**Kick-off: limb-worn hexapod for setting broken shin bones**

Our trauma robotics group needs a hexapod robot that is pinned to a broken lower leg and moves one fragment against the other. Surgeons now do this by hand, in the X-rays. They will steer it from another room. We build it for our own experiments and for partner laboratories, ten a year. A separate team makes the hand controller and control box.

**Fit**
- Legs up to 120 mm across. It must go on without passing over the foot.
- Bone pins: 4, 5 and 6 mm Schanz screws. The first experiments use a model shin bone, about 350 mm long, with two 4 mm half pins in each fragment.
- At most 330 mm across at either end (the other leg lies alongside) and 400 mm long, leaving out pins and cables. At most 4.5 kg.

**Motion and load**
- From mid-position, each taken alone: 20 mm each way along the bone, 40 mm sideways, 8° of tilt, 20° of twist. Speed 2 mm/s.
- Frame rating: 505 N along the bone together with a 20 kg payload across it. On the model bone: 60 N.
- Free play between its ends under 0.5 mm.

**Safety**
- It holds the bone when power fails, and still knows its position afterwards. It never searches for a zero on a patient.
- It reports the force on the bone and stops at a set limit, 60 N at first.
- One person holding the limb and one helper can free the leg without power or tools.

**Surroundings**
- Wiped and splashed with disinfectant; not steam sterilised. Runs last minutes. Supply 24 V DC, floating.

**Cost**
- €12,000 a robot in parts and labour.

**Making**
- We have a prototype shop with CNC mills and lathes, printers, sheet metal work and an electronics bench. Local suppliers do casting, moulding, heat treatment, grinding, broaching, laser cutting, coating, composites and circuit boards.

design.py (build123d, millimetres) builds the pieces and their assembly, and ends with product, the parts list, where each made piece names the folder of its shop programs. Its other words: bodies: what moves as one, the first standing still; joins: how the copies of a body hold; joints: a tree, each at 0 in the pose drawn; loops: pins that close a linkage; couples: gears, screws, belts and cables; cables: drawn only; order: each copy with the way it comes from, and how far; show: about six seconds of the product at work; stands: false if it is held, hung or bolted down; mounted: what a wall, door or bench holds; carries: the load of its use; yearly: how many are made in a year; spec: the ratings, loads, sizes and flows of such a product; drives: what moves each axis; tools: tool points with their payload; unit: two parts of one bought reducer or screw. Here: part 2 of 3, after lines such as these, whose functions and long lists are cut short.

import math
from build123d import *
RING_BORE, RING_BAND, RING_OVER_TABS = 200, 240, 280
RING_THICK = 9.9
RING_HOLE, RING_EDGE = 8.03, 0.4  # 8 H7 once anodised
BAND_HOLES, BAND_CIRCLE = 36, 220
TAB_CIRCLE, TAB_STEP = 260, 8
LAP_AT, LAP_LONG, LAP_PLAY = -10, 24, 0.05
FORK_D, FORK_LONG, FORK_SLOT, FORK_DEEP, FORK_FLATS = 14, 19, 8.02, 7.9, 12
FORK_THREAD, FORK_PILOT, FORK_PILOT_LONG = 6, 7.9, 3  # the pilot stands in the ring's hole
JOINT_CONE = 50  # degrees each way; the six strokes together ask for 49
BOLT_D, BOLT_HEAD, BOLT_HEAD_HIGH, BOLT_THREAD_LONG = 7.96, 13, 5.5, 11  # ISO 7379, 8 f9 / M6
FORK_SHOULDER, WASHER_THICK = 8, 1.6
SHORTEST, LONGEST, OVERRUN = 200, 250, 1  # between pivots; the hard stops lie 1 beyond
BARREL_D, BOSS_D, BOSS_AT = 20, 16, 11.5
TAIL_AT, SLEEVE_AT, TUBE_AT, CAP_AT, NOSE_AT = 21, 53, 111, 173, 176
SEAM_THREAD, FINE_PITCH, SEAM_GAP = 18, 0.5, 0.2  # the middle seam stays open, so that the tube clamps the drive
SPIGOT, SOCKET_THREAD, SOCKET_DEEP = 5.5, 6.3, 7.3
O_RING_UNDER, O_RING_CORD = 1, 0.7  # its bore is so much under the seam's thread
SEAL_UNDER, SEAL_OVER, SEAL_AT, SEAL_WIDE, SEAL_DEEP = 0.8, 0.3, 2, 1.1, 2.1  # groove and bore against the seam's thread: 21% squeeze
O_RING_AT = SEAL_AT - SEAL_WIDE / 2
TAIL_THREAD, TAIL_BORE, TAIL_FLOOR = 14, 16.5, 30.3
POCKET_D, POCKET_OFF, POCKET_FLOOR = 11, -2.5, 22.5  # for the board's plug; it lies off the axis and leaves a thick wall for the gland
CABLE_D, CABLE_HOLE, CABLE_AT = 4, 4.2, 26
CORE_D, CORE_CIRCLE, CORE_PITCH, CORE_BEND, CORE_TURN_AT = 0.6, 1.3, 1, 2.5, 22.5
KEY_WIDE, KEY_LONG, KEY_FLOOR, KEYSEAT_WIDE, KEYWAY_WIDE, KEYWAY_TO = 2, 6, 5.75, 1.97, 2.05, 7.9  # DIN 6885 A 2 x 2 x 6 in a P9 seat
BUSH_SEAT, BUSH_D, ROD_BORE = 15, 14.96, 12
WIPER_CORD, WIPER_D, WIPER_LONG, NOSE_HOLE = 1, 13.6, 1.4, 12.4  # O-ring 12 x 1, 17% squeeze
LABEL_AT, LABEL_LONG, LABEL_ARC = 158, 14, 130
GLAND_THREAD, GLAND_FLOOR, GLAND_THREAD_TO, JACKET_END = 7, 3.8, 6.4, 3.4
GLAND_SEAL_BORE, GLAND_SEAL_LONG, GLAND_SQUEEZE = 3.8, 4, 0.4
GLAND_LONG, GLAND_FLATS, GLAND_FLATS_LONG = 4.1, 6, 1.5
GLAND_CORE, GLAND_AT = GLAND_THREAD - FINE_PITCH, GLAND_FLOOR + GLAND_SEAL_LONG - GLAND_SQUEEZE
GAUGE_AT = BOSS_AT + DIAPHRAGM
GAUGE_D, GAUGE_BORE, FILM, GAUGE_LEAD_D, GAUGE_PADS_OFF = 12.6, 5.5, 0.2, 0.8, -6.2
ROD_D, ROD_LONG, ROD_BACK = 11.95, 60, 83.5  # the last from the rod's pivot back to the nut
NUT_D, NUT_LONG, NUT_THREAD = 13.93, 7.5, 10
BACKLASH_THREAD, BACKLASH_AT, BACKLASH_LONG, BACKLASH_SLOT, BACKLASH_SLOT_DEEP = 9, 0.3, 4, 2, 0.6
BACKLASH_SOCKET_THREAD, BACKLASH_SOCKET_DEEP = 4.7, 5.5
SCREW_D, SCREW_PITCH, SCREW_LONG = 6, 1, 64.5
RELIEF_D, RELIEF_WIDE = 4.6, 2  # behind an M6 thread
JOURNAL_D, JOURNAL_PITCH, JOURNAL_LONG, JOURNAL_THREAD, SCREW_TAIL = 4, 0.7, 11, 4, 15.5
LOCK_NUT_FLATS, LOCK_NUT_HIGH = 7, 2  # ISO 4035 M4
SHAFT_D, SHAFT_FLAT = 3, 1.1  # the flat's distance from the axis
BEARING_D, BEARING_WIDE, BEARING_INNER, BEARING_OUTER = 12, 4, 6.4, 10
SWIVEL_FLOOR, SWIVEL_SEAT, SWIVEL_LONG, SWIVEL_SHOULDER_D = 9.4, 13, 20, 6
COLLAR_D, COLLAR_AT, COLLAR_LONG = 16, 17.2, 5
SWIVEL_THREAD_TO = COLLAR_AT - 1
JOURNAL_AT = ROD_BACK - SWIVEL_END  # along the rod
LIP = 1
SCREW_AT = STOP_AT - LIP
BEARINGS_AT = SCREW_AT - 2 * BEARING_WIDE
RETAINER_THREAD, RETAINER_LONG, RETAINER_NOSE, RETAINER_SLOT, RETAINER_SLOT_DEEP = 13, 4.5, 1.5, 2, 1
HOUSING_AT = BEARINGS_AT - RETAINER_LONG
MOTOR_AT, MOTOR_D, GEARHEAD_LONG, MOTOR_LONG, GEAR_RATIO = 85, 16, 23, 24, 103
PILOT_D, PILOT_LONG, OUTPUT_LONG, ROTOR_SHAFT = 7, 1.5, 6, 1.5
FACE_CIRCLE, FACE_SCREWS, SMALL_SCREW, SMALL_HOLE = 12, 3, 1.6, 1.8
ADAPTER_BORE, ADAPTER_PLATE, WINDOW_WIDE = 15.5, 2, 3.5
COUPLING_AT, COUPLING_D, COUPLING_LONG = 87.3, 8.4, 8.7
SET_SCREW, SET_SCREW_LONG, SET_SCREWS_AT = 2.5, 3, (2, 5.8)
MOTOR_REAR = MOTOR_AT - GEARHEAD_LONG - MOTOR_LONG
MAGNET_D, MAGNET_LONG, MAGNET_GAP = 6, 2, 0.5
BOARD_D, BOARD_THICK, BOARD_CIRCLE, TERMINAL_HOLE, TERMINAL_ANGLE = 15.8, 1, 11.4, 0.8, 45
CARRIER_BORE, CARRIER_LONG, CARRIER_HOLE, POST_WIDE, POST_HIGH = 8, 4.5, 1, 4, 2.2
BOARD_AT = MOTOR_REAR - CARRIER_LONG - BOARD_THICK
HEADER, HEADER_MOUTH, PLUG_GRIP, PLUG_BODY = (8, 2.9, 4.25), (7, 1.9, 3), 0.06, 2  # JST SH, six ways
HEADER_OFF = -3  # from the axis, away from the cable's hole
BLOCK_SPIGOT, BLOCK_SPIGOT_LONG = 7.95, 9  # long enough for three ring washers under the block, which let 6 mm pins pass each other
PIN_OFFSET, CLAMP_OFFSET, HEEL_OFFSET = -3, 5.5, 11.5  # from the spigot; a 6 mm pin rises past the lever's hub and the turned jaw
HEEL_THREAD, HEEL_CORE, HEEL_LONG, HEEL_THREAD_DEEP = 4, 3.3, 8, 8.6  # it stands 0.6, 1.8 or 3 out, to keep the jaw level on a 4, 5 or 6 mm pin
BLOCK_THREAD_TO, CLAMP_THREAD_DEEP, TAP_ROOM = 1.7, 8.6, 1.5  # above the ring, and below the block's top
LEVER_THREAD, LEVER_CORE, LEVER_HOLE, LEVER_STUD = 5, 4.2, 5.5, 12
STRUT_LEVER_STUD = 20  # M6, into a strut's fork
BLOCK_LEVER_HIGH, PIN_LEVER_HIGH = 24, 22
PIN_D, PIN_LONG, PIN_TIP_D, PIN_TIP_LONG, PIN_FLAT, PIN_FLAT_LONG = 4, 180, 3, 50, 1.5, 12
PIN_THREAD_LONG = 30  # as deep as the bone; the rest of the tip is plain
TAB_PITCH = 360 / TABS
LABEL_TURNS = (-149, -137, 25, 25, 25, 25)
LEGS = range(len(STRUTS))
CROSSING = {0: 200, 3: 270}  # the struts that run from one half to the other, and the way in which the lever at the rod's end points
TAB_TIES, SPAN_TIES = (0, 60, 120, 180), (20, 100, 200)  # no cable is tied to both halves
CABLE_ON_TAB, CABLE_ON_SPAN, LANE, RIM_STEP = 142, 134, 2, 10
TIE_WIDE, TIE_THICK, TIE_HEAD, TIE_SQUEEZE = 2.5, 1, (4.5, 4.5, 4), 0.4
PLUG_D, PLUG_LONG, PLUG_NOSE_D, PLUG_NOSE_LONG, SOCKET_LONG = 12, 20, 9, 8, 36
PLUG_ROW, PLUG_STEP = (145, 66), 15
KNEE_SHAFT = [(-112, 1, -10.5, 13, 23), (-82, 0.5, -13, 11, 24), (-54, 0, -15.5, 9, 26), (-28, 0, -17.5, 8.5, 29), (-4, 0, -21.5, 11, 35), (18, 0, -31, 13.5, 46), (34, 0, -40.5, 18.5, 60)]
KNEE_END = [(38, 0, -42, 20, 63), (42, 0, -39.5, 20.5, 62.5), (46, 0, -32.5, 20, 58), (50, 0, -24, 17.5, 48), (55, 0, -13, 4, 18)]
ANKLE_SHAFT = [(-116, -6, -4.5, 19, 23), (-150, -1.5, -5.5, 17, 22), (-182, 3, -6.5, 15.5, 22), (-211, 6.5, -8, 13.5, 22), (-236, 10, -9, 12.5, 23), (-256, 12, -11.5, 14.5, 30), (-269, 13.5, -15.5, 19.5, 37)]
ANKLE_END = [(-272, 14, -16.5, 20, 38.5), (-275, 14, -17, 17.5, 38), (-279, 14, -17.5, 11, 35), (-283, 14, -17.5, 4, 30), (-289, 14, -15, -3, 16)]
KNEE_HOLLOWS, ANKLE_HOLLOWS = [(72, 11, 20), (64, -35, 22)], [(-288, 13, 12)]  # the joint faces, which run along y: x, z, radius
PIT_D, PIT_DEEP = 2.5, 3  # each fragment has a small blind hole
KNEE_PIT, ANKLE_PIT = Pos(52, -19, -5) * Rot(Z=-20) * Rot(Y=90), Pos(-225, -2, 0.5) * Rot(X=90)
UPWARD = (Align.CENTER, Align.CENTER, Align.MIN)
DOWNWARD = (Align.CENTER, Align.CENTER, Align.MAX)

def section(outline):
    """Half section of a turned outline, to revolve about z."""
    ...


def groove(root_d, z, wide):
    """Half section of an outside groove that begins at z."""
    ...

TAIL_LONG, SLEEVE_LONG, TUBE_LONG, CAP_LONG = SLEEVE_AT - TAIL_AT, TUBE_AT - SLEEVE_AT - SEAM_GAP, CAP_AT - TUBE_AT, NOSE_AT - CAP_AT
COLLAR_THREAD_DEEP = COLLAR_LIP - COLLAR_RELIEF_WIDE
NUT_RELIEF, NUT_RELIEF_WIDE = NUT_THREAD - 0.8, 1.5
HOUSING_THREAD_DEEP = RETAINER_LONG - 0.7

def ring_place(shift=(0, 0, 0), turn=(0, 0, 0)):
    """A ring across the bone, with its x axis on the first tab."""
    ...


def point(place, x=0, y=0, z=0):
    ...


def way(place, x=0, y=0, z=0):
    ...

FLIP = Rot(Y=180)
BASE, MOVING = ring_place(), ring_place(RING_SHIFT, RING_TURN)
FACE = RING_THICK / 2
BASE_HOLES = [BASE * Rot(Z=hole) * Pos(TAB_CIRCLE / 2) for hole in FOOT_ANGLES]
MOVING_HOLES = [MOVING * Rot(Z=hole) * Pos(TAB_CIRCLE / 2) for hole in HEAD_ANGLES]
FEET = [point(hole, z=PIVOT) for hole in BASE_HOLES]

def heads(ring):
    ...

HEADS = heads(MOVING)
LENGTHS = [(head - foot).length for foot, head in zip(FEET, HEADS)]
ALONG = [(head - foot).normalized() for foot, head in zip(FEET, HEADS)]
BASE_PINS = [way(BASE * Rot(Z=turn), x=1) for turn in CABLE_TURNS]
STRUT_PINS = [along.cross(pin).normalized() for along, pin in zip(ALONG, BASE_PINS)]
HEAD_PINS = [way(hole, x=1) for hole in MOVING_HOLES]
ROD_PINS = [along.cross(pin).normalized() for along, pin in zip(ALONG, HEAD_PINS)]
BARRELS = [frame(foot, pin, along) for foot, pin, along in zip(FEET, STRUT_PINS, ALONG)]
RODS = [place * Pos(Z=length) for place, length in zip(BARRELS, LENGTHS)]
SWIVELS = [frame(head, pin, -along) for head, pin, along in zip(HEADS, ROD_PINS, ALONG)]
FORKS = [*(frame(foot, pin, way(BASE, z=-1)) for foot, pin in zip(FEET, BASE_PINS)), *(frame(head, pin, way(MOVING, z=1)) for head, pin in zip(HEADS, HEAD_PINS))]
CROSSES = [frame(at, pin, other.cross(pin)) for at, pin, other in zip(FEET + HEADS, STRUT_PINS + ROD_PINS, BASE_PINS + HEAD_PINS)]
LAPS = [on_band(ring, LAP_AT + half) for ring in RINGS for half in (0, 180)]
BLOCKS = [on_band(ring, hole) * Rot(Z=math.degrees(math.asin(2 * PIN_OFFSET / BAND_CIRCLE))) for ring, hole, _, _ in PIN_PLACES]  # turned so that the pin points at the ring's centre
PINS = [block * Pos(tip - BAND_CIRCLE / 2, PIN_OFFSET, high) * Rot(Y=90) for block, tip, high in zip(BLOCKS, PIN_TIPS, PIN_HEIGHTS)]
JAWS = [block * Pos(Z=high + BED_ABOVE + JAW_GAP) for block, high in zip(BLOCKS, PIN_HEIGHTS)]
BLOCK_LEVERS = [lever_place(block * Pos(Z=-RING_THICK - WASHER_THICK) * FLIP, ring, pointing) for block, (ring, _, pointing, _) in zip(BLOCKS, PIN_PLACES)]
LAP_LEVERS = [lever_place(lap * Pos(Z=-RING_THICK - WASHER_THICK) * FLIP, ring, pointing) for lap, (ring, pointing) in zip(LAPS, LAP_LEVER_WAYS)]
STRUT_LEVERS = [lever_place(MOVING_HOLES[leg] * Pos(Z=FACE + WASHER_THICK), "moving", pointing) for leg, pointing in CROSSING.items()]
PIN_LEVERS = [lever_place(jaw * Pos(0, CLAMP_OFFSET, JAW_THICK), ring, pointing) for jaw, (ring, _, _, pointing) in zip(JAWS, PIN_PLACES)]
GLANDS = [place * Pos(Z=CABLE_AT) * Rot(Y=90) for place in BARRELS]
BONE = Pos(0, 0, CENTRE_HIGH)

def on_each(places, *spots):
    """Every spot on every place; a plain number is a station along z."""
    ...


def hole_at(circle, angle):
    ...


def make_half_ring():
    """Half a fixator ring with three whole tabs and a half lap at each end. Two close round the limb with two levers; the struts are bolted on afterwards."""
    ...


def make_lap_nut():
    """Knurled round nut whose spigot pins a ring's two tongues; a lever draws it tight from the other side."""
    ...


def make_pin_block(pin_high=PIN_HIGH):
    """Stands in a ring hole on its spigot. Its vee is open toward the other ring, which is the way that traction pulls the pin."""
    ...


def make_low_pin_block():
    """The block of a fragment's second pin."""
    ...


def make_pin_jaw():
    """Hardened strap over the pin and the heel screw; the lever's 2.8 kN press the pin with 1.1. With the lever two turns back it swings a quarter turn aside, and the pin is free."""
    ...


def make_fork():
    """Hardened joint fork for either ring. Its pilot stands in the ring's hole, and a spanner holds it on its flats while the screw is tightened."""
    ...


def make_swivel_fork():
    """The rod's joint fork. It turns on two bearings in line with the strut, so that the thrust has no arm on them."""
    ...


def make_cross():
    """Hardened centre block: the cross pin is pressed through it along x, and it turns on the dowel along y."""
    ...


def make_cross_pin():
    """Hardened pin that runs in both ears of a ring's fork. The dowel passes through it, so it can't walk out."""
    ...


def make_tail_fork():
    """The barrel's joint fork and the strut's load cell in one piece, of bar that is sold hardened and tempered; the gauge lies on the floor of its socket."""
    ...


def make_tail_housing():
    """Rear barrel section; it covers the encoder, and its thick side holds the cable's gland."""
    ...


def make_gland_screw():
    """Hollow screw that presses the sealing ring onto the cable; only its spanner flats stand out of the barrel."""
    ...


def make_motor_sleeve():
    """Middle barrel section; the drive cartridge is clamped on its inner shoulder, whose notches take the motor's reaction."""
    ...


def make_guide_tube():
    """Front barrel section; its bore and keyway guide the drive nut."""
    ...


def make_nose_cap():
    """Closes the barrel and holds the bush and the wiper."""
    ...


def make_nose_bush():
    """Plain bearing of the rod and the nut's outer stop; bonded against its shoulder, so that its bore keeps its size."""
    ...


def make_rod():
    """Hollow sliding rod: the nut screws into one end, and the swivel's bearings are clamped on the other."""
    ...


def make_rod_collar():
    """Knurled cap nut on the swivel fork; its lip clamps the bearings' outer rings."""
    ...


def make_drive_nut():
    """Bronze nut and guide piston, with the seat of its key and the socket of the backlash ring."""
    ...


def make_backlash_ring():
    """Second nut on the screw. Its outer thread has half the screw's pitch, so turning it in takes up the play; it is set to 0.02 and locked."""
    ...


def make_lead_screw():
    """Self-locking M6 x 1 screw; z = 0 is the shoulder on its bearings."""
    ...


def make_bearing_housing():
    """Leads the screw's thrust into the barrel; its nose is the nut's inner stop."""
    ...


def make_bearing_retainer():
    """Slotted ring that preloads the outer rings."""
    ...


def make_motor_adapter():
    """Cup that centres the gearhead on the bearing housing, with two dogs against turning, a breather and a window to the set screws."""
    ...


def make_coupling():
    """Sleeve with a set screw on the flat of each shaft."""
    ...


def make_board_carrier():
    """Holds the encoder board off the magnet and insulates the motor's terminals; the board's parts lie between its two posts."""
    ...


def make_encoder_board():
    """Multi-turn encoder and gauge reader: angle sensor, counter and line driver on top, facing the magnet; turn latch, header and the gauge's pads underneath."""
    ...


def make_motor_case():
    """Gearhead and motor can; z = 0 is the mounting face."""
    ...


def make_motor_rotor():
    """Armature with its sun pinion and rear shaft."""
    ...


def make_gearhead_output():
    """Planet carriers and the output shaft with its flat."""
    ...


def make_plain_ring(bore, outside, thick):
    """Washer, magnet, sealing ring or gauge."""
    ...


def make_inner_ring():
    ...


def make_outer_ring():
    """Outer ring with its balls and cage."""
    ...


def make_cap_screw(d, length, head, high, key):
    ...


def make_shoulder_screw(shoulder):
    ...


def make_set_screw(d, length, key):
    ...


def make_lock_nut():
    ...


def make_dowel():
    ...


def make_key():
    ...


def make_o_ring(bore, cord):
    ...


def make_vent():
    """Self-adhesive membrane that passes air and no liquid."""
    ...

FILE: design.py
def make_label():
    """Blank number label."""
    with BuildPart() as part:
        with BuildSketch(Plane.XZ):
            with Locations((BARREL_D / 2, 0)):
                Rectangle(0.15, LABEL_LONG, align=Align.MIN)
        revolve(revolution_arc=LABEL_ARC)
    return part.part


def make_board_header():
    with BuildPart() as part:
        Box(*HEADER, align=UPWARD)
        with Locations((0, 0, HEADER[2])):
            Box(*HEADER_MOUTH, align=DOWNWARD, mode=Mode.SUBTRACT)
    return part.part


def make_board_plug():
    """z = 0 is the header's rim."""
    with BuildPart() as part:
        Box(HEADER_MOUTH[0] + PLUG_GRIP, *HEADER_MOUTH[1:], align=DOWNWARD)
        Box(*HEADER[:2], PLUG_BODY, align=UPWARD)
    return part.part


def make_lever(high, d=LEVER_THREAD, stud=LEVER_STUD):
    """Adjustable clamping lever with its stud; the handle points outward and rises 20 degrees."""
    with BuildPart() as part:
        revolve(section([(d, -stud, 0.6), (d, 0), (10, 0), (10, 1.5), (9, 2), (9, 3), (10, 3, 0.4), (10, high - 2, 1), (6.5, high - 2), (6.5, high, 0.6)]))
        handle = Plane((0, 0, high - 7), x_dir=(0, 1, 0), z_dir=(math.cos(math.radians(20)), 0, math.sin(math.radians(20))))
        for out, wide, thick in ((1.5, 6.5, 6), (12, 7, 6), (23, 7.5, 6), (33, 7.5, 5.5), (39, 6.5, 4.6), (42, 3.5, 2.6)):
            with BuildSketch(handle.offset(out)):
                Ellipse(wide / 2, thick / 2)
        loft()
    return part.part


def make_bone_pin():
    """Schanz screw with a stepped, threaded tip at z = 0, and three flats for the driver."""
    with BuildPart() as part:
        revolve(section([(PIN_TIP_D, 0, 1), (PIN_TIP_D, PIN_TIP_LONG), (PIN_D, PIN_TIP_LONG + 2), (PIN_D, PIN_LONG, 0.3)]))
        with Locations((0, 0, PIN_LONG)):
            with PolarLocations(PIN_FLAT, 3):
                Box(PIN_D, PIN_D, PIN_FLAT_LONG, align=(Align.MIN, Align.CENTER, Align.MAX), mode=Mode.SUBTRACT)
    return part.part


def make_fragment(shaft, joint_end, hollows, pit, pins):
    """One fragment of the model bone, drilled for its pins; a short loft rounds the rim between its shaft and its joint end."""
    with BuildPart() as part:
        for rows in (shaft, [shaft[-1], *joint_end[:2]], joint_end[1:]):
            for x, y, low, high, wide in rows:
                with BuildSketch(Plane.YZ.offset(x)):
                    with Locations((y, (low + high) / 2)):
                        Ellipse(wide / 2, (high - low) / 2)
            loft()
        with BuildSketch(Plane.XZ):
            for x, z, radius in hollows:
                with Locations((x, z)):
                    Circle(radius)
        extrude(amount=RING_BORE / 2, both=True, mode=Mode.SUBTRACT)
        with Locations([BONE.inverse() * pin * Pos(Z=-1) for pin in pins]):
            Cylinder(0.75 * PIN_TIP_D / 2, PIN_TIP_LONG, align=UPWARD, mode=Mode.SUBTRACT)
        with Locations(pit):
            Cylinder(PIT_D / 2, 2 * PIT_DEEP, mode=Mode.SUBTRACT)
    return part.part


def make_tie(rim, cables):
    """Cable tie through a ring hole at the origin, over the ring's rim, and drawn tight round the cables that lie so far out."""
    start, grip = math.sqrt((RING_HOLE / 2) ** 2 - (TIE_WIDE / 2) ** 2), (CABLE_D - TIE_SQUEEZE) / 2
    with BuildPart() as part:
        for out, mode in ((TIE_THICK, Mode.ADD), (0, Mode.SUBTRACT)):
            with BuildSketch(Plane.XZ) as loop:
                with BuildLine():
                    side = [(start - out, FACE + out), (rim, FACE + out), (cables + grip + out, LANE + grip + out)]
                    Polyline(*side, *((x, -z) for x, z in side[::-1]), close=True)
                make_face()
                fillet(loop.vertices().group_by(Axis.X)[-1], grip + out)
                fillet(loop.vertices().group_by(Axis.X)[0], 0.4 + out)
            extrude(amount=TIE_WIDE / 2, both=True, mode=mode)
        with Locations((cables - 3, 0, FACE)):
            Box(*TIE_HEAD, align=UPWARD)
    return part.part


def make_cable_plug():
    """Keyed push-pull plug; the cable enters at z = 0."""
    with BuildPart() as part:
        revolve(section([(7, 0, 0.8), (7, 6), (PLUG_D, 6, 1.2), (PLUG_D, PLUG_LONG, 0.8), (PLUG_NOSE_D, PLUG_LONG), (PLUG_NOSE_D, PLUG_LONG + PLUG_NOSE_LONG, 0.4)]))
        for z in (9, 12, 15):
            revolve(groove(PLUG_D - 0.8, z, 1), mode=Mode.SUBTRACT)
        with Locations((4.4, 0, PLUG_LONG)):
            Box(1.2, 1.2, 6, align=UPWARD)
    return part.part


def make_lead_socket():
    """Moulded socket of the lead to the control box; its mouth is at z = 0."""
    with BuildPart() as part:
        revolve(section([(PLUG_D + 1, 0, 1), (PLUG_D + 1, 14), (6, SOCKET_LONG, 0.5)]))
        Cylinder(PLUG_NOSE_D / 2, PLUG_NOSE_LONG, align=UPWARD, mode=Mode.SUBTRACT)
        with Locations((4.4, 0, 0)):
            Box(1.2, 1.2, 6, align=UPWARD, mode=Mode.SUBTRACT)
    return part.part


# ======== Cable ways
def by_ring(angle, radius, height):
    return point(BASE * Rot(Z=angle), radius, 0, height)


def along_rim(start, end, lane):
    """Points at even steps over the base ring's tabs and across the gaps between them."""
    step = RIM_STEP if end > start else -RIM_STEP
    return [by_ring(a, CABLE_ON_SPAN if RIM_STEP < a % TAB_PITCH < TAB_PITCH - RIM_STEP else CABLE_ON_TAB, lane) for a in range(start, end + step, step)]


def hanging(*points):
    return [Vector(p) for p in points]


CABLE_WAYS = [
    [by_ring(-4.5, 142.5, 14), *along_rim(0, 100, -LANE), *hanging((13, 64, 251), (27, 66, 232), (37, 66, 205), (48, 66, 172), (70, 66, 112), (100, 66, 42))],
    [by_ring(15, 142, 14), *along_rim(20, 100, LANE), *hanging((14, 68, 255), (29, 70, 236), (40, 70, 208), (52, 70, 173), (75, 72, 113), (102, 78, 42))],
    [by_ring(109, 146, 14), by_ring(115, 143, 4), by_ring(120, CABLE_ON_TAB, LANE), by_ring(141, 151, 9), by_ring(143, 154, -9),
     *hanging((27, 107, 227), (44, 92, 200), (63, 86, 176), (88, 88, 112), (106, 94, 42))],
    [by_ring(134, 150, 2), by_ring(129, 144, -6), by_ring(120, CABLE_ON_TAB, -LANE), by_ring(114, 143, -7), by_ring(111, 137, -14), *hanging((19, 70, 241), (37, 99, 176))],
    [by_ring(219.5, 138, 6), *along_rim(210, 170, -LANE), *hanging((7, 139, 150), (22, 134, 164), (42, 128, 164), (62, 121, 146), (84, 113, 105), (108, 108, 42))],
    [by_ring(239, 106, 17), by_ring(224, 106, 11), by_ring(212, 128, 12), *along_rim(200, 170, LANE), *hanging((3, 142, 152), (19, 139, 172), (44, 134, 177), (70, 129, 158), (94, 124, 110), (112, 122, 42))],
]
HUNG = 3
PLUGS = [Pos(*PLUG_ROW, PLUG_D / 2) * Pos(Y=k * PLUG_STEP) * Rot(Y=90) * Rot(Z=180) for k in LEGS[:-1]]
PLUGS.insert(HUNG, Pos(50, 100, 137) * Rot(Y=154))
LEAD_SOCKET = PLUGS[HUNG] * Pos(Z=PLUG_LONG)


def cable(leg):
    """Out through the gland, over the base joint, and along the ring to the cable's plug."""
    place, arch = BARRELS[leg], 3.2 * CABLE_D
    out = GLAND_AT + GLAND_LONG
    inside = [(point(place, JACKET_END, 0, CABLE_AT), way(place, x=1)), (point(place, out, 0, CABLE_AT), way(place, x=1)), (point(place, out + arch, 0, CABLE_AT - arch), way(place, z=-1))]
    path = [inside[-1][0], *CABLE_WAYS[leg], PLUGS[leg].position]
    tied = [(here, ((after - here).normalized() + (here - before).normalized()).normalized()) for before, here, after in zip(path, path[1:], path[2:])]
    through = [*([f"barrel {leg + 1}", *spot] for spot in inside), *(["base ring", *spot] for spot in tied), ["base ring", path[-1], way(PLUGS[leg], z=1)]]
    return {"d": CABLE_D, "finish": "black rubber", "through": through}


def cores(leg):
    """The six cores fan out of the jacket, turn in the tail's pocket and enter the board's plug from behind."""
    place, plug_back = BARRELS[leg], BOARD_AT - HEADER[2] - PLUG_BODY
    result = []
    for k, (y, z) in enumerate(sorted(hole_at(CORE_CIRCLE, angle) for angle in range(15, 360, 60))):
        lane, down = (k - 2.5) * CORE_PITCH, JACKET_END - CORE_BEND
        spots = [((JACKET_END, y, CABLE_AT + z), (-1, 0, 0)), ((down, 0.7 * lane, CORE_TURN_AT), (0, 0, -1)), (((down + HEADER_OFF) / 2, lane, CORE_TURN_AT - (down - HEADER_OFF) / 2), (-1, 0, 0)),
                 ((HEADER_OFF, lane, CORE_TURN_AT), (0, 0, 1)), ((HEADER_OFF, lane, plug_back), (0, 0, 1))]
        result.append({"d": CORE_D, "finish": "grey plastic", "through": [[f"barrel {leg + 1}", point(place, *at), way(place, *heading)] for at, heading in spots]})
    return result


def gauge_lead(leg):
    """Four twisted wires from the board's pads, past the plug and through the spigot; their slack lies round the tail fork's socket."""
    place, coil, low = BARRELS[leg], (GAUGE_D + GAUGE_BORE) / 4, GAUGE_AT + FILM + GAUGE_LEAD_D / 2
    spots = [((GAUGE_PADS_OFF, 0, BOARD_AT), (0, 0, -1)), ((GAUGE_PADS_OFF, 0, CABLE_AT + 2), (0, 0, -1)), ((-coil, 0, POCKET_FLOOR), (0, 0, -1)), ((-coil, -0.8, low + 4.5), (0, 0, -1)),
             ((-coil + 1, 2.6, low + 1), (1, 1.3, -0.2)), ((0, coil, low + 0.8), (1, 0, 0)), ((coil, 0, low + 0.5), (0, -1, 0)), ((0, -coil, low), (-1, 0, 0))]
    return {"d": GAUGE_LEAD_D, "finish": "red plastic", "through": [[f"barrel {leg + 1}", point(place, *at), way(place, *heading)] for at, heading in spots]}


# ======== Assembly
SIDEWAYS = Rot(Y=90)

if __name__ == "__main__":
    half_ring, lap_nut, pin_block, low_pin_block, pin_jaw = make_half_ring(), make_lap_nut(), make_pin_block(), make_low_pin_block(), make_pin_jaw()
    fork, swivel_fork, cross, cross_pin, long_dowel = make_fork(), make_swivel_fork(), make_cross(), make_cross_pin(), make_dowel()
    tail_fork, gland_screw, gauge, vent = make_tail_fork(), make_gland_screw(), make_plain_ring(GAUGE_BORE, GAUGE_D, FILM), make_vent()
    tail_housing, motor_sleeve, guide_tube, nose_cap, nose_bush = make_tail_housing(), make_motor_sleeve(), make_guide_tube(), make_nose_cap(), make_nose_bush()
    rod, rod_collar, drive_nut, backlash_ring, lead_screw, coupling = make_rod(), make_rod_collar(), make_drive_nut(), make_backlash_ring(), make_lead_screw(), make_coupling()
    bearing_housing, bearing_retainer, motor_adapter = make_bearing_housing(), make_bearing_retainer(), make_motor_adapter()
    board_carrier, encoder_board, board_header, board_plug = make_board_carrier(), make_encoder_board(), make_board_header(), make_board_plug()
    motor_case, motor_rotor, gearhead_output = make_motor_case(), make_motor_rotor(), make_gearhead_output()
    inner_ring, outer_ring, lock_nut, key = make_inner_ring(), make_outer_ring(), make_lock_nut(), make_key()
    set_screw, heel_screw = make_set_screw(SET_SCREW, SET_SCREW_LONG, 1.3), make_set_screw(HEEL_THREAD, HEEL_LONG, 2)
    face_screw, board_screw = (make_cap_screw(SMALL_SCREW, length, 3, 1.6, 1.5) for length in (5, 8))
    fork_screw, strut_lever = make_shoulder_screw(FORK_SHOULDER), make_lever(BLOCK_LEVER_HIGH, FORK_THREAD, STRUT_LEVER_STUD)
    ring_washer, lever_washer = make_plain_ring(8.4, 16, WASHER_THICK), make_plain_ring(6.4, 12, WASHER_THICK)
    magnet, gland_seal = make_plain_ring(ROTOR_SHAFT + 0.03, MAGNET_D, MAGNET_LONG), make_plain_ring(GLAND_SEAL_BORE, GLAND_CORE, GLAND_SEAL_LONG)
    o_ring, tail_o_ring = (make_o_ring(seam - O_RING_UNDER, O_RING_CORD) for seam in (SEAM_THREAD, TAIL_THREAD))
    wiper, label = make_o_ring(ROD_BORE, WIPER_CORD), make_label()
    block_lever, pin_lever, bone_pin = make_lever(BLOCK_LEVER_HIGH), make_lever(PIN_LEVER_HIGH), make_bone_pin()
    tab_tie, span_tie = (make_tie((rim - holes) / 2, cables - holes / 2) for holes, rim, cables in ((TAB_CIRCLE, RING_OVER_TABS, CABLE_ON_TAB), (BAND_CIRCLE, RING_BAND, CABLE_ON_SPAN)))
    cable_plug, lead_socket = make_cable_plug(), make_lead_socket()
    fork_seats = [*on_each(BASE_HOLES, Pos(Z=-FACE) * FLIP), *on_each([MOVING_HOLES[leg] for leg in LEGS if leg not in CROSSING], FACE)]
    lever_seats = [*on_each(BLOCKS + LAPS, -RING_THICK - WASHER_THICK), *on_each([MOVING_HOLES[leg] for leg in CROSSING], FACE)]
    bearings = [*on_each(BARRELS, BEARINGS_AT + BEARING_WIDE, BEARINGS_AT), *on_each(SWIVELS, SWIVEL_SEAT + BEARING_WIDE, SWIVEL_SEAT)]
    headers = on_each(BARRELS, Pos(HEADER_OFF, 0, BOARD_AT) * FLIP * Rot(Z=90))

    assembly = Compound(children=[
        *[place * half_ring for place in on_each([BASE, MOVING], Rot(), Rot(Z=180))],  # Half ring
        *[place * lap_nut for place in LAPS],  # Lap nut
        *[place * ring_washer for place in fork_seats],  # Ring washer
        *[place * fork_screw for place in on_each(fork_seats, WASHER_THICK)],  # Fork screw
        *[place * fork for place in FORKS],  # Fork
        *[place * swivel_fork for place in SWIVELS],  # Swivel fork
        *[place * cross for place in CROSSES],  # Cross
        *[place * cross_pin for place in on_each(CROSSES, SIDEWAYS)],  # Cross pin
        *[place * long_dowel for place in on_each(BARRELS + SWIVELS, Pos(Y=FORK_D / 2) * Rot(X=90))],  # Long dowel
        *[place * tail_fork for place in BARRELS],  # Tail fork
        *[place * gauge for place in on_each(BARRELS, GAUGE_AT)],  # Strain gauge
        *[place * vent for place in on_each(BARRELS, GAUGE_AT)],  # Vent
        *[place * tail_o_ring for place in on_each(BARRELS, TAIL_AT - O_RING_AT)],  # Tail O-ring
        *[place * tail_housing for place in on_each(BARRELS, TAIL_AT)],  # Tail housing
        *[place * motor_sleeve for place in on_each(BARRELS, SLEEVE_AT)],  # Motor sleeve
        *[place * guide_tube for place in on_each(BARRELS, TUBE_AT)],  # Guide tube
        *[place * nose_cap for place in on_each(BARRELS, CAP_AT)],  # Nose cap
        *[place * nose_bush for place in on_each(BARRELS, CAP_AT - SPIGOT)],  # Nose bush
        *[place * wiper for place in on_each(BARRELS, CAP_AT + WIPER_LONG / 2)],  # Wiper
        *[place * o_ring for place in on_each(BARRELS, *(seam - O_RING_AT for seam in (SLEEVE_AT, TUBE_AT, CAP_AT)))],  # O-ring
        *[place * gland_seal for place in on_each(GLANDS, GLAND_FLOOR)],  # Gland seal
        *[place * gland_screw for place in on_each(GLANDS, GLAND_AT)],  # Gland screw
        *[place * Pos(Z=LABEL_AT) * Rot(Z=turn) * label for place, turn in zip(BARRELS, LABEL_TURNS)],  # Label
        *[place * rod for place in on_each(RODS, -ROD_BACK)],  # Rod
        *[place * rod_collar for place in on_each(SWIVELS, COLLAR_AT)],  # Rod collar
        *[place * drive_nut for place in on_each(RODS, -ROD_BACK - NUT_LONG)],  # Drive nut
        *[place * backlash_ring for place in on_each(RODS, BACKLASH_AT - ROD_BACK - NUT_LONG)],  # Backlash ring
        *[place * key for place in on_each(RODS, Pos(KEY_FLOOR, 0, -ROD_BACK - NUT_LONG / 2) * SIDEWAYS)],  # Guide key
        *[place * lead_screw for place in on_each(BARRELS, SCREW_AT)],  # Lead screw
        *[place * inner_ring for place in bearings],  # Bearing inner ring
        *[place * outer_ring for place in bearings],  # Bearing outer ring
        *[place * lock_nut for place in on_each(BARRELS, BEARINGS_AT - LOCK_NUT_HIGH) + on_each(SWIVELS, SWIVEL_SEAT - LOCK_NUT_HIGH)],  # Lock nut
        *[place * bearing_housing for place in on_each(BARRELS, HOUSING_AT)],  # Bearing housing
        *[place * bearing_retainer for place in on_each(BARRELS, HOUSING_AT)],  # Bearing retainer
        *[place * coupling for place in on_each(BARRELS, COUPLING_AT)],  # Coupling
        *[place * set_screw for place in on_each(BARRELS, *(Pos(SHAFT_FLAT + SET_SCREW_LONG, 0, COUPLING_AT + z) * SIDEWAYS for z in SET_SCREWS_AT))],  # Set screw
        *[place * motor_adapter for place in on_each(BARRELS, MOTOR_AT)],  # Motor adapter
        *[place * face_screw for place in on_each(on_each(BARRELS, MOTOR_AT + ADAPTER_PLATE), *PolarLocations(FACE_CIRCLE / 2, FACE_SCREWS, 180 / FACE_SCREWS))],  # Face screw
        *[place * motor_case for place in on_each(BARRELS, MOTOR_AT)],  # Motor case
        *[place * motor_rotor for place in on_each(BARRELS, MOTOR_AT)],  # Motor rotor
        *[place * gearhead_output for place in on_each(BARRELS, MOTOR_AT)],  # Gearhead output

        *[place * magnet for place in on_each(BARRELS, MOTOR_REAR - MAGNET_GAP - MAGNET_LONG)],  # Encoder magnet
        *[place * board_carrier for place in on_each(BARRELS, MOTOR_REAR - CARRIER_LONG)],  # Board carrier
        *[place * encoder_board for place in on_each(BARRELS, BOARD_AT)],  # Encoder board
        *[place * board_screw for place in on_each(on_each(BARRELS, Pos(Z=BOARD_AT) * FLIP), *PolarLocations(BOARD_CIRCLE / 2, 2, 90))],  # Board screw
        *[place * board_header for place in headers],  # Board header
        *[place * board_plug for place in on_each(headers, HEADER[2])],  # Board plug
        *[place * pin_block for place in BLOCKS[::2]],  # Pin block
        *[place * low_pin_block for place in BLOCKS[1::2]],  # Low pin block
        *[place * heel_screw for place in on_each(JAWS, Pos(Y=HEEL_OFFSET))],  # Heel screw
        *[place * pin_jaw for place in JAWS],  # Pin jaw
        *[place * lever_washer for place in lever_seats],  # Lever washer
        *[place * block_lever for place in BLOCK_LEVERS + LAP_LEVERS],  # Block lever
        *[place * strut_lever for place in STRUT_LEVERS],  # Strut lever
        *[place * pin_lever for place in PIN_LEVERS],  # Pin lever
        *[place * bone_pin for place in PINS],  # Bone pin
        BONE * make_fragment(KNEE_SHAFT, KNEE_END, KNEE_HOLLOWS, KNEE_PIT, PINS[:2]),  # Knee fragment-1
        BONE * make_fragment(ANKLE_SHAFT, ANKLE_END, ANKLE_HOLLOWS, ANKLE_PIT, PINS[2:]),  # Ankle fragment-1
        *[BASE * Rot(Z=hole) * Pos(TAB_CIRCLE / 2) * tab_tie for hole in TAB_TIES],  # Tab tie
        *[BASE * Rot(Z=hole) * Pos(BAND_CIRCLE / 2) * span_tie for hole in SPAN_TIES],  # Span tie
        *[place * cable_plug for place in PLUGS],  # Cable plug
        LEAD_SOCKET * lead_socket,  # Lead socket-1
    ])


# ======== Product
def thread(male, d, pitch, start, end, x=0, y=0):
    return {"male": male, "d": d, "pitch": pitch, "from": [x, y, start], "to": [x, y, end]}


def made(folder, material, finish, *threads):
    return {"folder": folder, "material": material, "finish": finish, **({"threads": list(threads)} if threads else {})}


def steel(folder, *threads):
    return made(folder, "stainless steel 303", POLISHED, *threads)


def inner_steel(folder, *threads):
    return made(folder, "stainless steel 303", "stainless steel", *threads)


def bought(name, material, finish, grams, *threads, **more):
    return {"bought": name, "material": material, "finish": finish, "grams": grams, **({"threads": list(threads)} if threads else {}), **more}


def socket_thread(z, d=SEAM_THREAD):
    return thread(False, d, FINE_PITCH, z - SEAL_DEEP, z - SOCKET_THREAD)


SPIGOT_THREAD = thread(True, SEAM_THREAD, FINE_PITCH, -SPIGOT, -SEAL_AT)
GLAND_SOCKET = {"male": False, "d": GLAND_THREAD, "pitch": FINE_PITCH, "from": [BARREL_D / 2, 0, CABLE_AT - TAIL_AT], "to": [GLAND_THREAD_TO, 0, CABLE_AT - TAIL_AT]}
GEARMOTOR = "DC servo motor 16 mm, 24 V 6.5 W, with planetary gearbox 103:1 and rear shaft"
BEARING = "angular contact ball bearing 4 x 12 x 4, stainless, with non-contact seals, matched for a preloaded pair"
POLISHED = "polished stainless steel"
STAINLESS = ("stainless steel 304", "stainless steel")
MOTOR_THREADS = [*(thread(False, SMALL_SCREW, 0.35, 0, -4, spot.position.X, spot.position.Y) for spot in PolarLocations(FACE_CIRCLE / 2, FACE_SCREWS, 180 / FACE_SCREWS)),
                 *(thread(False, SMALL_SCREW, 0.35, MOTOR_REAR - MOTOR_AT, MOTOR_REAR - MOTOR_AT + 4, 0, side * BOARD_CIRCLE / 2) for side in (1, -1))]

PIECES = {
    "Half ring": made("half_ring", "aluminium 7075-T6", "black anodised"),
    "Lap nut": steel("lap_nut", thread(False, LEVER_THREAD, 0.8, -BLOCK_SPIGOT_LONG, BLOCK_THREAD_TO)),
    "Pin block": steel("pin_block"),
    "Low pin block": steel("low_pin_block"),
    "Pin jaw": made("pin_jaw", "stainless steel 420", POLISHED),
    "Fork": made("fork", "stainless steel 420", POLISHED, thread(False, FORK_THREAD, 1, FORK_LONG + FORK_PILOT_LONG, FORK_DEEP)),
    "Swivel fork": steel("swivel_fork", thread(True, FORK_D, FINE_PITCH, SWIVEL_LONG, SWIVEL_THREAD_TO)),
    "Cross": made("cross", "stainless steel 420", "stainless steel"),
    "Cross pin": made("cross_pin", "stainless steel 420", "stainless steel"),
    "Tail fork": made("tail_fork", "stainless steel 420", POLISHED, socket_thread(TAIL_AT, TAIL_THREAD)),
    "Tail housing": steel("tail_housing", {**SPIGOT_THREAD, "d": TAIL_THREAD}, socket_thread(TAIL_LONG), GLAND_SOCKET),
    "Gland screw": steel("gland_screw", thread(True, GLAND_THREAD, FINE_PITCH, 0, GLAND_LONG)),
    "Motor sleeve": steel("motor_sleeve", SPIGOT_THREAD, socket_thread(SLEEVE_LONG)),
    "Guide tube": steel("guide_tube", SPIGOT_THREAD, socket_thread(TUBE_LONG)),
    "Nose cap": steel("nose_cap", SPIGOT_THREAD),
    "Nose bush": made("nose_bush", "phosphor bronze", "bronze"),
    "Rod": steel("rod", thread(False, NUT_THREAD, FINE_PITCH, 0, SOCKET_THREAD), thread(True, JOURNAL_D, JOURNAL_PITCH, JOURNAL_AT + JOURNAL_LONG, JOURNAL_AT + JOURNAL_LONG - JOURNAL_THREAD)),
    "Rod collar": steel("rod_collar", thread(False, FORK_D, FINE_PITCH, 0, COLLAR_THREAD_DEEP)),
    "Drive nut": made("drive_nut", "phosphor bronze", "bronze", thread(False, SCREW_D, SCREW_PITCH, BACKLASH_SOCKET_DEEP, NUT_LONG + SPIGOT), thread(False, BACKLASH_THREAD, FINE_PITCH, 0, BACKLASH_SOCKET_THREAD),
                      thread(True, NUT_THREAD, FINE_PITCH, NUT_LONG + SPIGOT, NUT_LONG + NUT_RELIEF_WIDE)),
    "Backlash ring": made("backlash_ring", "phosphor bronze", "bronze", thread(False, SCREW_D, SCREW_PITCH, 0, BACKLASH_LONG), thread(True, BACKLASH_THREAD, FINE_PITCH, BACKLASH_LONG, 0)),
    "Lead screw": inner_steel("lead_screw", thread(True, SCREW_D, SCREW_PITCH, SCREW_LONG, LIP + RELIEF_WIDE), thread(True, JOURNAL_D, JOURNAL_PITCH, -JOURNAL_LONG, JOURNAL_THREAD - JOURNAL_LONG)),
    "Bearing housing": inner_steel("bearing_housing", thread(False, RETAINER_THREAD, FINE_PITCH, 0, HOUSING_THREAD_DEEP)),
    "Bearing retainer": inner_steel("bearing_retainer", thread(True, RETAINER_THREAD, FINE_PITCH, 0, RETAINER_LONG - RETAINER_NOSE)),
    "Motor adapter": made("motor_adapter", "aluminium 7075-T6", "aluminium"),
    "Coupling": inner_steel("coupling"),
    "Board carrier": made("board_carrier", "acetal (POM)", "black plastic"),
    "Encoder board": made("encoder_board", "FR4", "green plastic"),
    "Motor case": bought(GEARMOTOR, *STAINLESS, 30, *MOTOR_THREADS),
    "Motor rotor": bought(GEARMOTOR, "copper", "copper", 6),
    "Gearhead output": bought(GEARMOTOR, *STAINLESS, 11),
    "Encoder magnet": bought("diametric ring magnet 6 x 1.5 x 2", "neodymium", "nickel", 0.4),
    "Bearing inner ring": bought(BEARING, "stainless steel 420", "stainless steel", 0.6),
    "Bearing outer ring": bought(BEARING, "stainless steel 420", "stainless steel", 1.5),
    "Board header": bought("header JST BM06B-SRSS-TB, 6 ways, 1 A", "PA6", "white plastic", 0.15),
    "Board plug": bought("keyed plug JST SHR-06V-S, 6 ways, 1 A", "PA6", "white plastic", 0.1),
    "Lock nut": {"bought": "ISO4035 M4", "finish": "stainless steel"},
    "Set screw": {"bought": "ISO4026 M2.5x3", "finish": "stainless steel"},
    "Heel screw": {"bought": "ISO4026 M4x8", "finish": "stainless steel"},
    "Face screw": {"bought": "ISO4762 M1.6x5", "finish": "stainless steel"},
    "Board screw": {"bought": "ISO4762 M1.6x8", "finish": "stainless steel"},
    "Long dowel": {"bought": "ISO2338 3x14", "finish": "stainless steel"},
    "Ring washer": {"bought": "ISO7089 M8", "finish": "stainless steel"},
    "Lever washer": {"bought": "ISO7089 M6", "finish": "stainless steel"},
    "O-ring": {"bought": "ORING 17x0.7", "material": "rubber FKM"},
    "Tail O-ring": {"bought": "ORING 13x0.7", "material": "rubber FKM"},
    "Fork screw": bought("shoulder screw ISO 7379 8-M6 x 8, stainless", *STAINLESS, 10, thread(True, FORK_THREAD, 1, -FORK_SHOULDER, -FORK_SHOULDER - BOLT_THREAD_LONG)),
    "Guide key": bought("parallel key DIN 6885 A 2 x 2 x 6, hardened stainless", "stainless steel 420", "stainless steel", 0.2),
    "Wiper": {"bought": "ORING 12x1", "material": "TPU"},
    "Gland seal": bought("gland sealing ring 3.8 x 6.5 x 4, 80 Shore A", "rubber FKM", "black rubber", 0.15),
    "Strain gauge": bought("diaphragm strain gauge 12.6 mm, full bridge 1 kOhm, 5 V", "polyimide", "#c07820 plastic", 0.03),
    "Vent": bought("self-adhesive vent 5 / 2 mm, membrane on a polyester carrier, IP67", "PET", "white plastic", 0.01),
    "Label": bought("self-adhesive label 14 x 23", "PET", "white plastic", 0.05),
    "Block lever": bought("adjustable clamping lever M5 x 12, hub 24, handle 40, stainless", "stainless steel 304", POLISHED, 25, thread(True, LEVER_THREAD, 0.8, 0, -LEVER_STUD)),
    "Pin lever": bought("adjustable clamping lever M5 x 12, hub 22, handle 40, stainless", "stainless steel 304", POLISHED, 24, thread(True, LEVER_THREAD, 0.8, 0, -LEVER_STUD)),
    "Strut lever": bought("adjustable clamping lever M6 x 20, hub 24, handle 40, stainless", "stainless steel 304", POLISHED, 28, thread(True, FORK_THREAD, 1, 0, -STRUT_LEVER_STUD)),
    # The pins stay in the bone; the frame only clamps them, and comes off
    "Bone pin": bought("Schanz screw 4.0 / 3.0 x 180, thread 30 long, implant steel", "stainless steel 316", POLISHED, 16, thread(True, PIN_TIP_D, -1.25, 0, PIN_THREAD_LONG), prop=True),
    "Knee fragment": bought("model shin bone, knee fragment", "rigid polyurethane", "#cdbb72 plastic", 70, prop=True),
    "Ankle fragment": bought("model shin bone, ankle fragment", "rigid polyurethane", "#cdbb72 plastic", 40, prop=True),
    "Tab tie": bought("cable tie 2.5 x 100", "PA6", "white plastic", 0.2),
    "Span tie": bought("cable tie 2.5 x 140", "PA6", "white plastic", 0.3),
    "Cable plug": bought("keyed push-pull plug, 12 mm shell, 6 ways and screen, 2 A", "brass C360", "chrome", 12),
    "Lead socket": bought("moulded push-pull socket on the control box's lead, 6 ways", "PVC", "black plastic", 10),
}


def of_leg(leg, name, each=1, first=0):
    """The names of one strut's copies of a piece that a strut has so many of."""
    return [f"{name}-{first + leg * each + k + 1}" for k in range(each)]


def all_of(leg, *names):
    return [copy for name in names for copy in of_leg(leg, *(name if isinstance(name, tuple) else (name,)))]


def numbered(name, *numbers):
    return [f"{name}-{n}" for n in numbers]


def leg_bodies(leg):
    n = leg + 1
    return {
        f"base cross {n}": all_of(leg, "Cross", "Cross pin"),
        f"barrel {n}": all_of(leg, "Tail fork", "Long dowel", "Strain gauge", "Vent", "Tail O-ring", "Tail housing", "Gland seal", "Gland screw", "Motor sleeve", "Guide tube", "Nose cap", "Nose bush", "Wiper",
                              ("O-ring", 3), "Label", ("Bearing outer ring", 2), "Bearing housing", "Bearing retainer", "Motor adapter", ("Face screw", FACE_SCREWS), "Motor case", "Board carrier",
                              "Encoder board", ("Board screw", 2), "Board header", "Board plug"),
        f"spindle {n}": all_of(leg, "Lead screw", ("Bearing inner ring", 2), "Lock nut", "Coupling", ("Set screw", 2), "Gearhead output"),
        f"rotor {n}": all_of(leg, "Motor rotor", "Encoder magnet"),
        f"rod {n}": all_of(leg, "Rod", "Drive nut", "Backlash ring", "Guide key", ("Bearing inner ring", 2, 12), ("Lock nut", 1, 6)),
        f"swivel {n}": all_of(leg, "Swivel fork", "Rod collar", ("Bearing outer ring", 2, 12), ("Long dowel", 1, 6)),
        f"rod cross {n}": all_of(leg, ("Cross", 1, 6), ("Cross pin", 1, 6)),
    }


# The barrel's seams are tightened to 6 N m: the smooth sections by strap wrenches, the nose cap by its flats; the tail fork to 3 N m by its ears
LOCKED_THREADS = [("Motor sleeve", "Tail housing"), ("Guide tube", "Motor sleeve"), ("Nose cap", "Guide tube"), ("Lock nut", "Lead screw"), ("Bearing retainer", "Bearing housing"),
                  ("Drive nut", "Rod"), ("Backlash ring", "Drive nut"), ("Rod collar", "Swivel fork"), ("Tail fork", "Tail housing"), ("Gland screw", "Tail housing")]
BLOCK_NAMES = [f"{name}-{n}" for n in (1, 2) for name in ("Pin block", "Low pin block")]


def leg_joins(leg):
    n = leg + 1
    return [[f"Long dowel-{n}", f"Tail fork-{n}", "press"], [f"Long dowel-{n + 6}", f"Swivel fork-{n}", "press"], *([f"Cross pin-{k}", f"Cross-{k}", "press"] for k in (n, n + 6)),
            [f"Nose bush-{n}", f"Nose cap-{n}", "glue"], [f"Guide key-{n}", f"Drive nut-{n}", "press"], [f"Encoder magnet-{n}", f"Motor rotor-{n}", "glue"], [f"Label-{n}", f"Guide tube-{n}", "glue"],
            [f"Strain gauge-{n}", f"Tail fork-{n}", "glue"], [f"Vent-{n}", f"Tail fork-{n}", "glue"],
            [f"Board header-{n}", f"Encoder board-{n}", "solder"], [f"Motor case-{n}", f"Encoder board-{n}", "solder"], [f"Board plug-{n}", f"Board header-{n}", "press"],
            [f"Motor adapter-{n}", f"Bearing housing-{n}", "glue"],  # retaining compound on the pilot keeps the cartridge together until the guide tube clamps it
            *([f"{one}-{n}", f"{other}-{n}", "glue"] for one, other in LOCKED_THREADS), *([screw, f"Coupling-{n}", "glue"] for screw in of_leg(leg, "Set screw", 2)),
            [f"Lock nut-{n + 6}", f"Rod-{n}", "glue"]]


def hinge(name, on, moves, at, axis, **more):
    return {"name": name, "type": "hinge", "on": on, "moves": moves, "at": at, "axis": axis, **more}


def cone(drawn, other, pin):
    """A universal joint's range about one pin, counted from the angle at which it is drawn."""
    bent = math.degrees(math.atan2(other.cross(drawn).dot(pin), other.dot(drawn)))
    return [round(-JOINT_CONE - bent, 1), round(JOINT_CONE - bent, 1)]


def leg_joints(leg):
    n, foot, head, along = leg + 1, FEET[leg], HEADS[leg], ALONG[leg]
    base_cross, rod_cross = way(CROSSES[leg], z=1), way(CROSSES[leg + 6], z=1)
    return [
        hinge(f"base tilt {n}", "base ring", f"base cross {n}", foot, BASE_PINS[leg], range=cone(base_cross, way(BASE, z=1), BASE_PINS[leg])),
        hinge(f"base lean {n}", f"base cross {n}", f"barrel {n}", foot, STRUT_PINS[leg], range=cone(along, base_cross, STRUT_PINS[leg])),
        {"name": f"strut {n}", "type": "slide", "on": f"barrel {n}", "moves": f"rod {n}", "at": point(BARRELS[leg], z=CAP_AT), "axis": along, "range": [round(end - LENGTHS[leg], 2) for end in (SHORTEST, LONGEST)]},
        hinge(f"screw {n}", f"barrel {n}", f"spindle {n}", point(BARRELS[leg], z=BEARINGS_AT + BEARING_WIDE), along),
        hinge(f"motor {n}", f"barrel {n}", f"rotor {n}", point(BARRELS[leg], z=MOTOR_AT - GEARHEAD_LONG), along),
        hinge(f"swivel {n}", f"rod {n}", f"swivel {n}", point(SWIVELS[leg], z=SWIVEL_SEAT + BEARING_WIDE), along),
        hinge(f"rod lean {n}", f"swivel {n}", f"rod cross {n}", head, ROD_PINS[leg], range=cone(rod_cross, along, ROD_PINS[leg])),
    ]


def put(copies, side=None, travel=20, **more):
    return {"put": [copies] if isinstance(copies, str) else copies, **({"from": side, "travel": travel} if side is not None else {}), **more}


def group(name, *steps):
    return {"group": name, "steps": list(steps)}


def joint_steps(k, strut_fork):
    """Joint k is built on its ring's fork: the cross goes in on its pin, then the strut's fork on the dowel, which passes through that pin."""
    place = (BARRELS + SWIVELS)[k - 1]
    return [put(f"Fork-{k}"), put(f"Cross-{k}", way(FORKS[k - 1], z=-1)), put(f"Cross pin-{k}", way(CROSSES[k - 1], x=1)), put(strut_fork, way(place, z=1)), put(f"Long dowel-{k}", way(place, y=1))]


def bearing_steps(leg, first, side):
    """A pair of bearings onto its journal."""
    return [put(list(rings), side) for rings in zip(of_leg(leg, "Bearing inner ring", 2, first), of_leg(leg, "Bearing outer ring", 2, first))]


def leg_order(leg):
    n, place = leg + 1, BARRELS[leg]
    front, back, side = ALONG[leg], -ALONG[leg], way(place, x=1)
    seals, set_screws = of_leg(leg, "O-ring", 3), of_leg(leg, "Set screw", 2)
    return [
        group(f"spindle {n}", put(f"Lead screw-{n}"), *bearing_steps(leg, 0, back), put(f"Lock nut-{n}", back)),
        group(f"board {n}", put(f"Encoder board-{n}"), put(f"Board header-{n}", back)),
        group(f"motor {n}", put(all_of(leg, "Motor case", "Motor rotor", "Gearhead output")), put(f"Motor adapter-{n}", front), put(of_leg(leg, "Face screw", FACE_SCREWS), front),
              put(f"Encoder magnet-{n}", back), put(f"Board carrier-{n}", back), put(f"@board {n}", back), put(of_leg(leg, "Board screw", 2), back)),
        group(f"cartridge {n}", put(f"Bearing housing-{n}"), put(f"@spindle {n}", back, 80), put(f"Bearing retainer-{n}", back), put(f"Coupling-{n}", back), put(set_screws[1], side),
              put(f"@motor {n}", back), put(set_screws[0], side), put(f"Board plug-{n}", back)),
        group(f"load cell {n}", put(f"Tail fork-{n}"), put(f"Strain gauge-{n}", front), put(f"Vent-{n}", front)),
        group(f"base joint {n}", *joint_steps(n, f"@load cell {n}")),
        group(f"tail {n}", put(f"Tail housing-{n}"), put(f"Tail O-ring-{n}", back), put(f"Gland seal-{n}", side), put(f"Gland screw-{n}", side)),
        group(f"sleeve {n}", put(f"Motor sleeve-{n}"), put(seals[0], back)),
        group(f"rod {n}", put(f"Drive nut-{n}"), put(f"Backlash ring-{n}", back), put(f"Guide key-{n}", side), put(f"Rod-{n}", front)),
        group(f"tube {n}", put(f"Guide tube-{n}"), put(seals[1], back)),
        group(f"nose {n}", put(f"Nose cap-{n}"), put(f"Wiper-{n}", back), put(f"Nose bush-{n}", back), put(seals[2], back)),
        group(f"rod joint {n}", *joint_steps(n + 6, f"Swivel fork-{n}")),
        # The empty sleeve is turned into the tail first; the dogs take the pair of notches that lies nearest the cable's hole. The cable is pushed through tail and sleeve and plugged in outside.
        # It is drawn back through its slack gland as the cartridge slides straight in on its dogs, which then keep the cartridge from turning with the guide tube; then the gland is tightened.
        # The gauge's lead goes ahead of the cartridge and out through the spigot. It is soldered to the gauge, and twisted back by the seven turns with which the tail fork screws on.
        group(f"strut {n}", put(f"@tail {n}"), put(f"@sleeve {n}", front), put(f"@cartridge {n}", front, 90), put(f"@base joint {n}", back),
              put(f"@rod {n}", front, 70), put(f"@tube {n}", front, 145), put(f"@nose {n}", front, 85),
              put(f"Rod collar-{n}", front), *bearing_steps(leg, 12, front), put(f"Lock nut-{n + 6}", front), put(f"@rod joint {n}", front),
              put(f"Label-{n}", way(place * Rot(Z=LABEL_TURNS[leg] + LABEL_ARC / 2), x=1))),
    ]


def ring_steps(first, inward):
    """Two halves, laid together sideways, and the nuts and levers that close them; then the ring's pin blocks, each with its jaw and both its levers."""
    ring, pair = (BASE, MOVING)[first // 2], (first + 1, first + 2)
    return [put(f"Half ring-{pair[0]}"), put(f"Half ring-{pair[1]}", way(ring * Rot(Z=LAP_AT), y=-1), 40), put(numbered("Lap nut", *pair), inward),
            *(put(numbered(name, *(n + 4 for n in pair)), -inward) for name in ("Lever washer", "Block lever")),
            put(BLOCK_NAMES[first:first + 2], inward), put(numbered("Lever washer", *pair), -inward), put(numbered("Block lever", *pair), -inward),
            *(put(numbered(name, *pair), inward) for name in ("Heel screw", "Pin jaw", "Pin lever"))]


def bone_steps(pins, fragment, outward):
    """The bone into the frame, then each pin through its slack clamp into the bone."""
    return [put(fragment, outward, 200), *(put(f"Bone pin-{n}", way(PINS[n - 1], z=1), 150) for n in pins)]


def reach(shift, turn, seconds):
    ends = heads(ring_place(shift, turn))
    return {"move": {f"strut {leg + 1}": round((ends[leg] - FEET[leg]).length - LENGTHS[leg], 2) for leg in LEGS}, "seconds": seconds}


TO_ANKLE, TO_KNEE = way(BASE, z=1), way(MOVING, z=-1)
SIX = range(1, 7)

product = {
    "name": "Fracture reduction hexapod robot",
    "yearly": 10,
    "pieces": PIECES,
    "bodies": {
        "base ring": [],
        "moving ring": [*(copy for name in ("Half ring", "Lap nut", "Lever washer", "Block lever", "Heel screw", "Pin jaw", "Pin lever", "Bone pin") for copy in numbered(name, 3, 4)), *BLOCK_NAMES[2:],
                        *numbered("Fork", *range(7, 13)), *numbered("Fork screw", *range(7, 11)), *numbered("Ring washer", *range(7, 11)),
                        *numbered("Lever washer", *range(7, 11)), *numbered("Block lever", 7, 8), *numbered("Strut lever", 1, 2), "Ankle fragment-1"],
        **{name: copies for leg in LEGS for name, copies in leg_bodies(leg).items()},
    },
    "joins": [
        *(join for leg in LEGS for join in leg_joins(leg)),
        *([half, f"Bone pin-{k + 1}", "clamp"] for k, block in enumerate(BLOCK_NAMES) for half in (block, f"Pin jaw-{k + 1}")),
        *([f"{name}-{k + 1}", f"Half ring-{1 + (hole > LAP_AT + 180)}", "tie"] for name, holes in (("Tab tie", TAB_TIES), ("Span tie", SPAN_TIES)) for k, hole in enumerate(holes)),
        ["Lead socket-1", f"Cable plug-{HUNG + 1}", "press"],  # held by the plug's push-pull latch
    ],
    "joints": [*(joint for leg in LEGS for joint in leg_joints(leg)),
               hinge("rod tilt 1", "rod cross 1", "moving ring", HEADS[0], HEAD_PINS[0], range=cone(way(MOVING, z=1), way(CROSSES[6], z=1), HEAD_PINS[0]))],
    # Rod tilts 2 to 6 are hinges like the first; each closes its loop as two points on its cross pin, one in each ear
    "loops": [{"between": [f"rod cross {leg + 1}", "moving ring"], "at": HEADS[leg] + HEAD_PINS[leg] * side * (FORK_SLOT / 2 + 1), "axis": HEAD_PINS[leg]} for leg in LEGS[1:] for side in (-1, 1)],
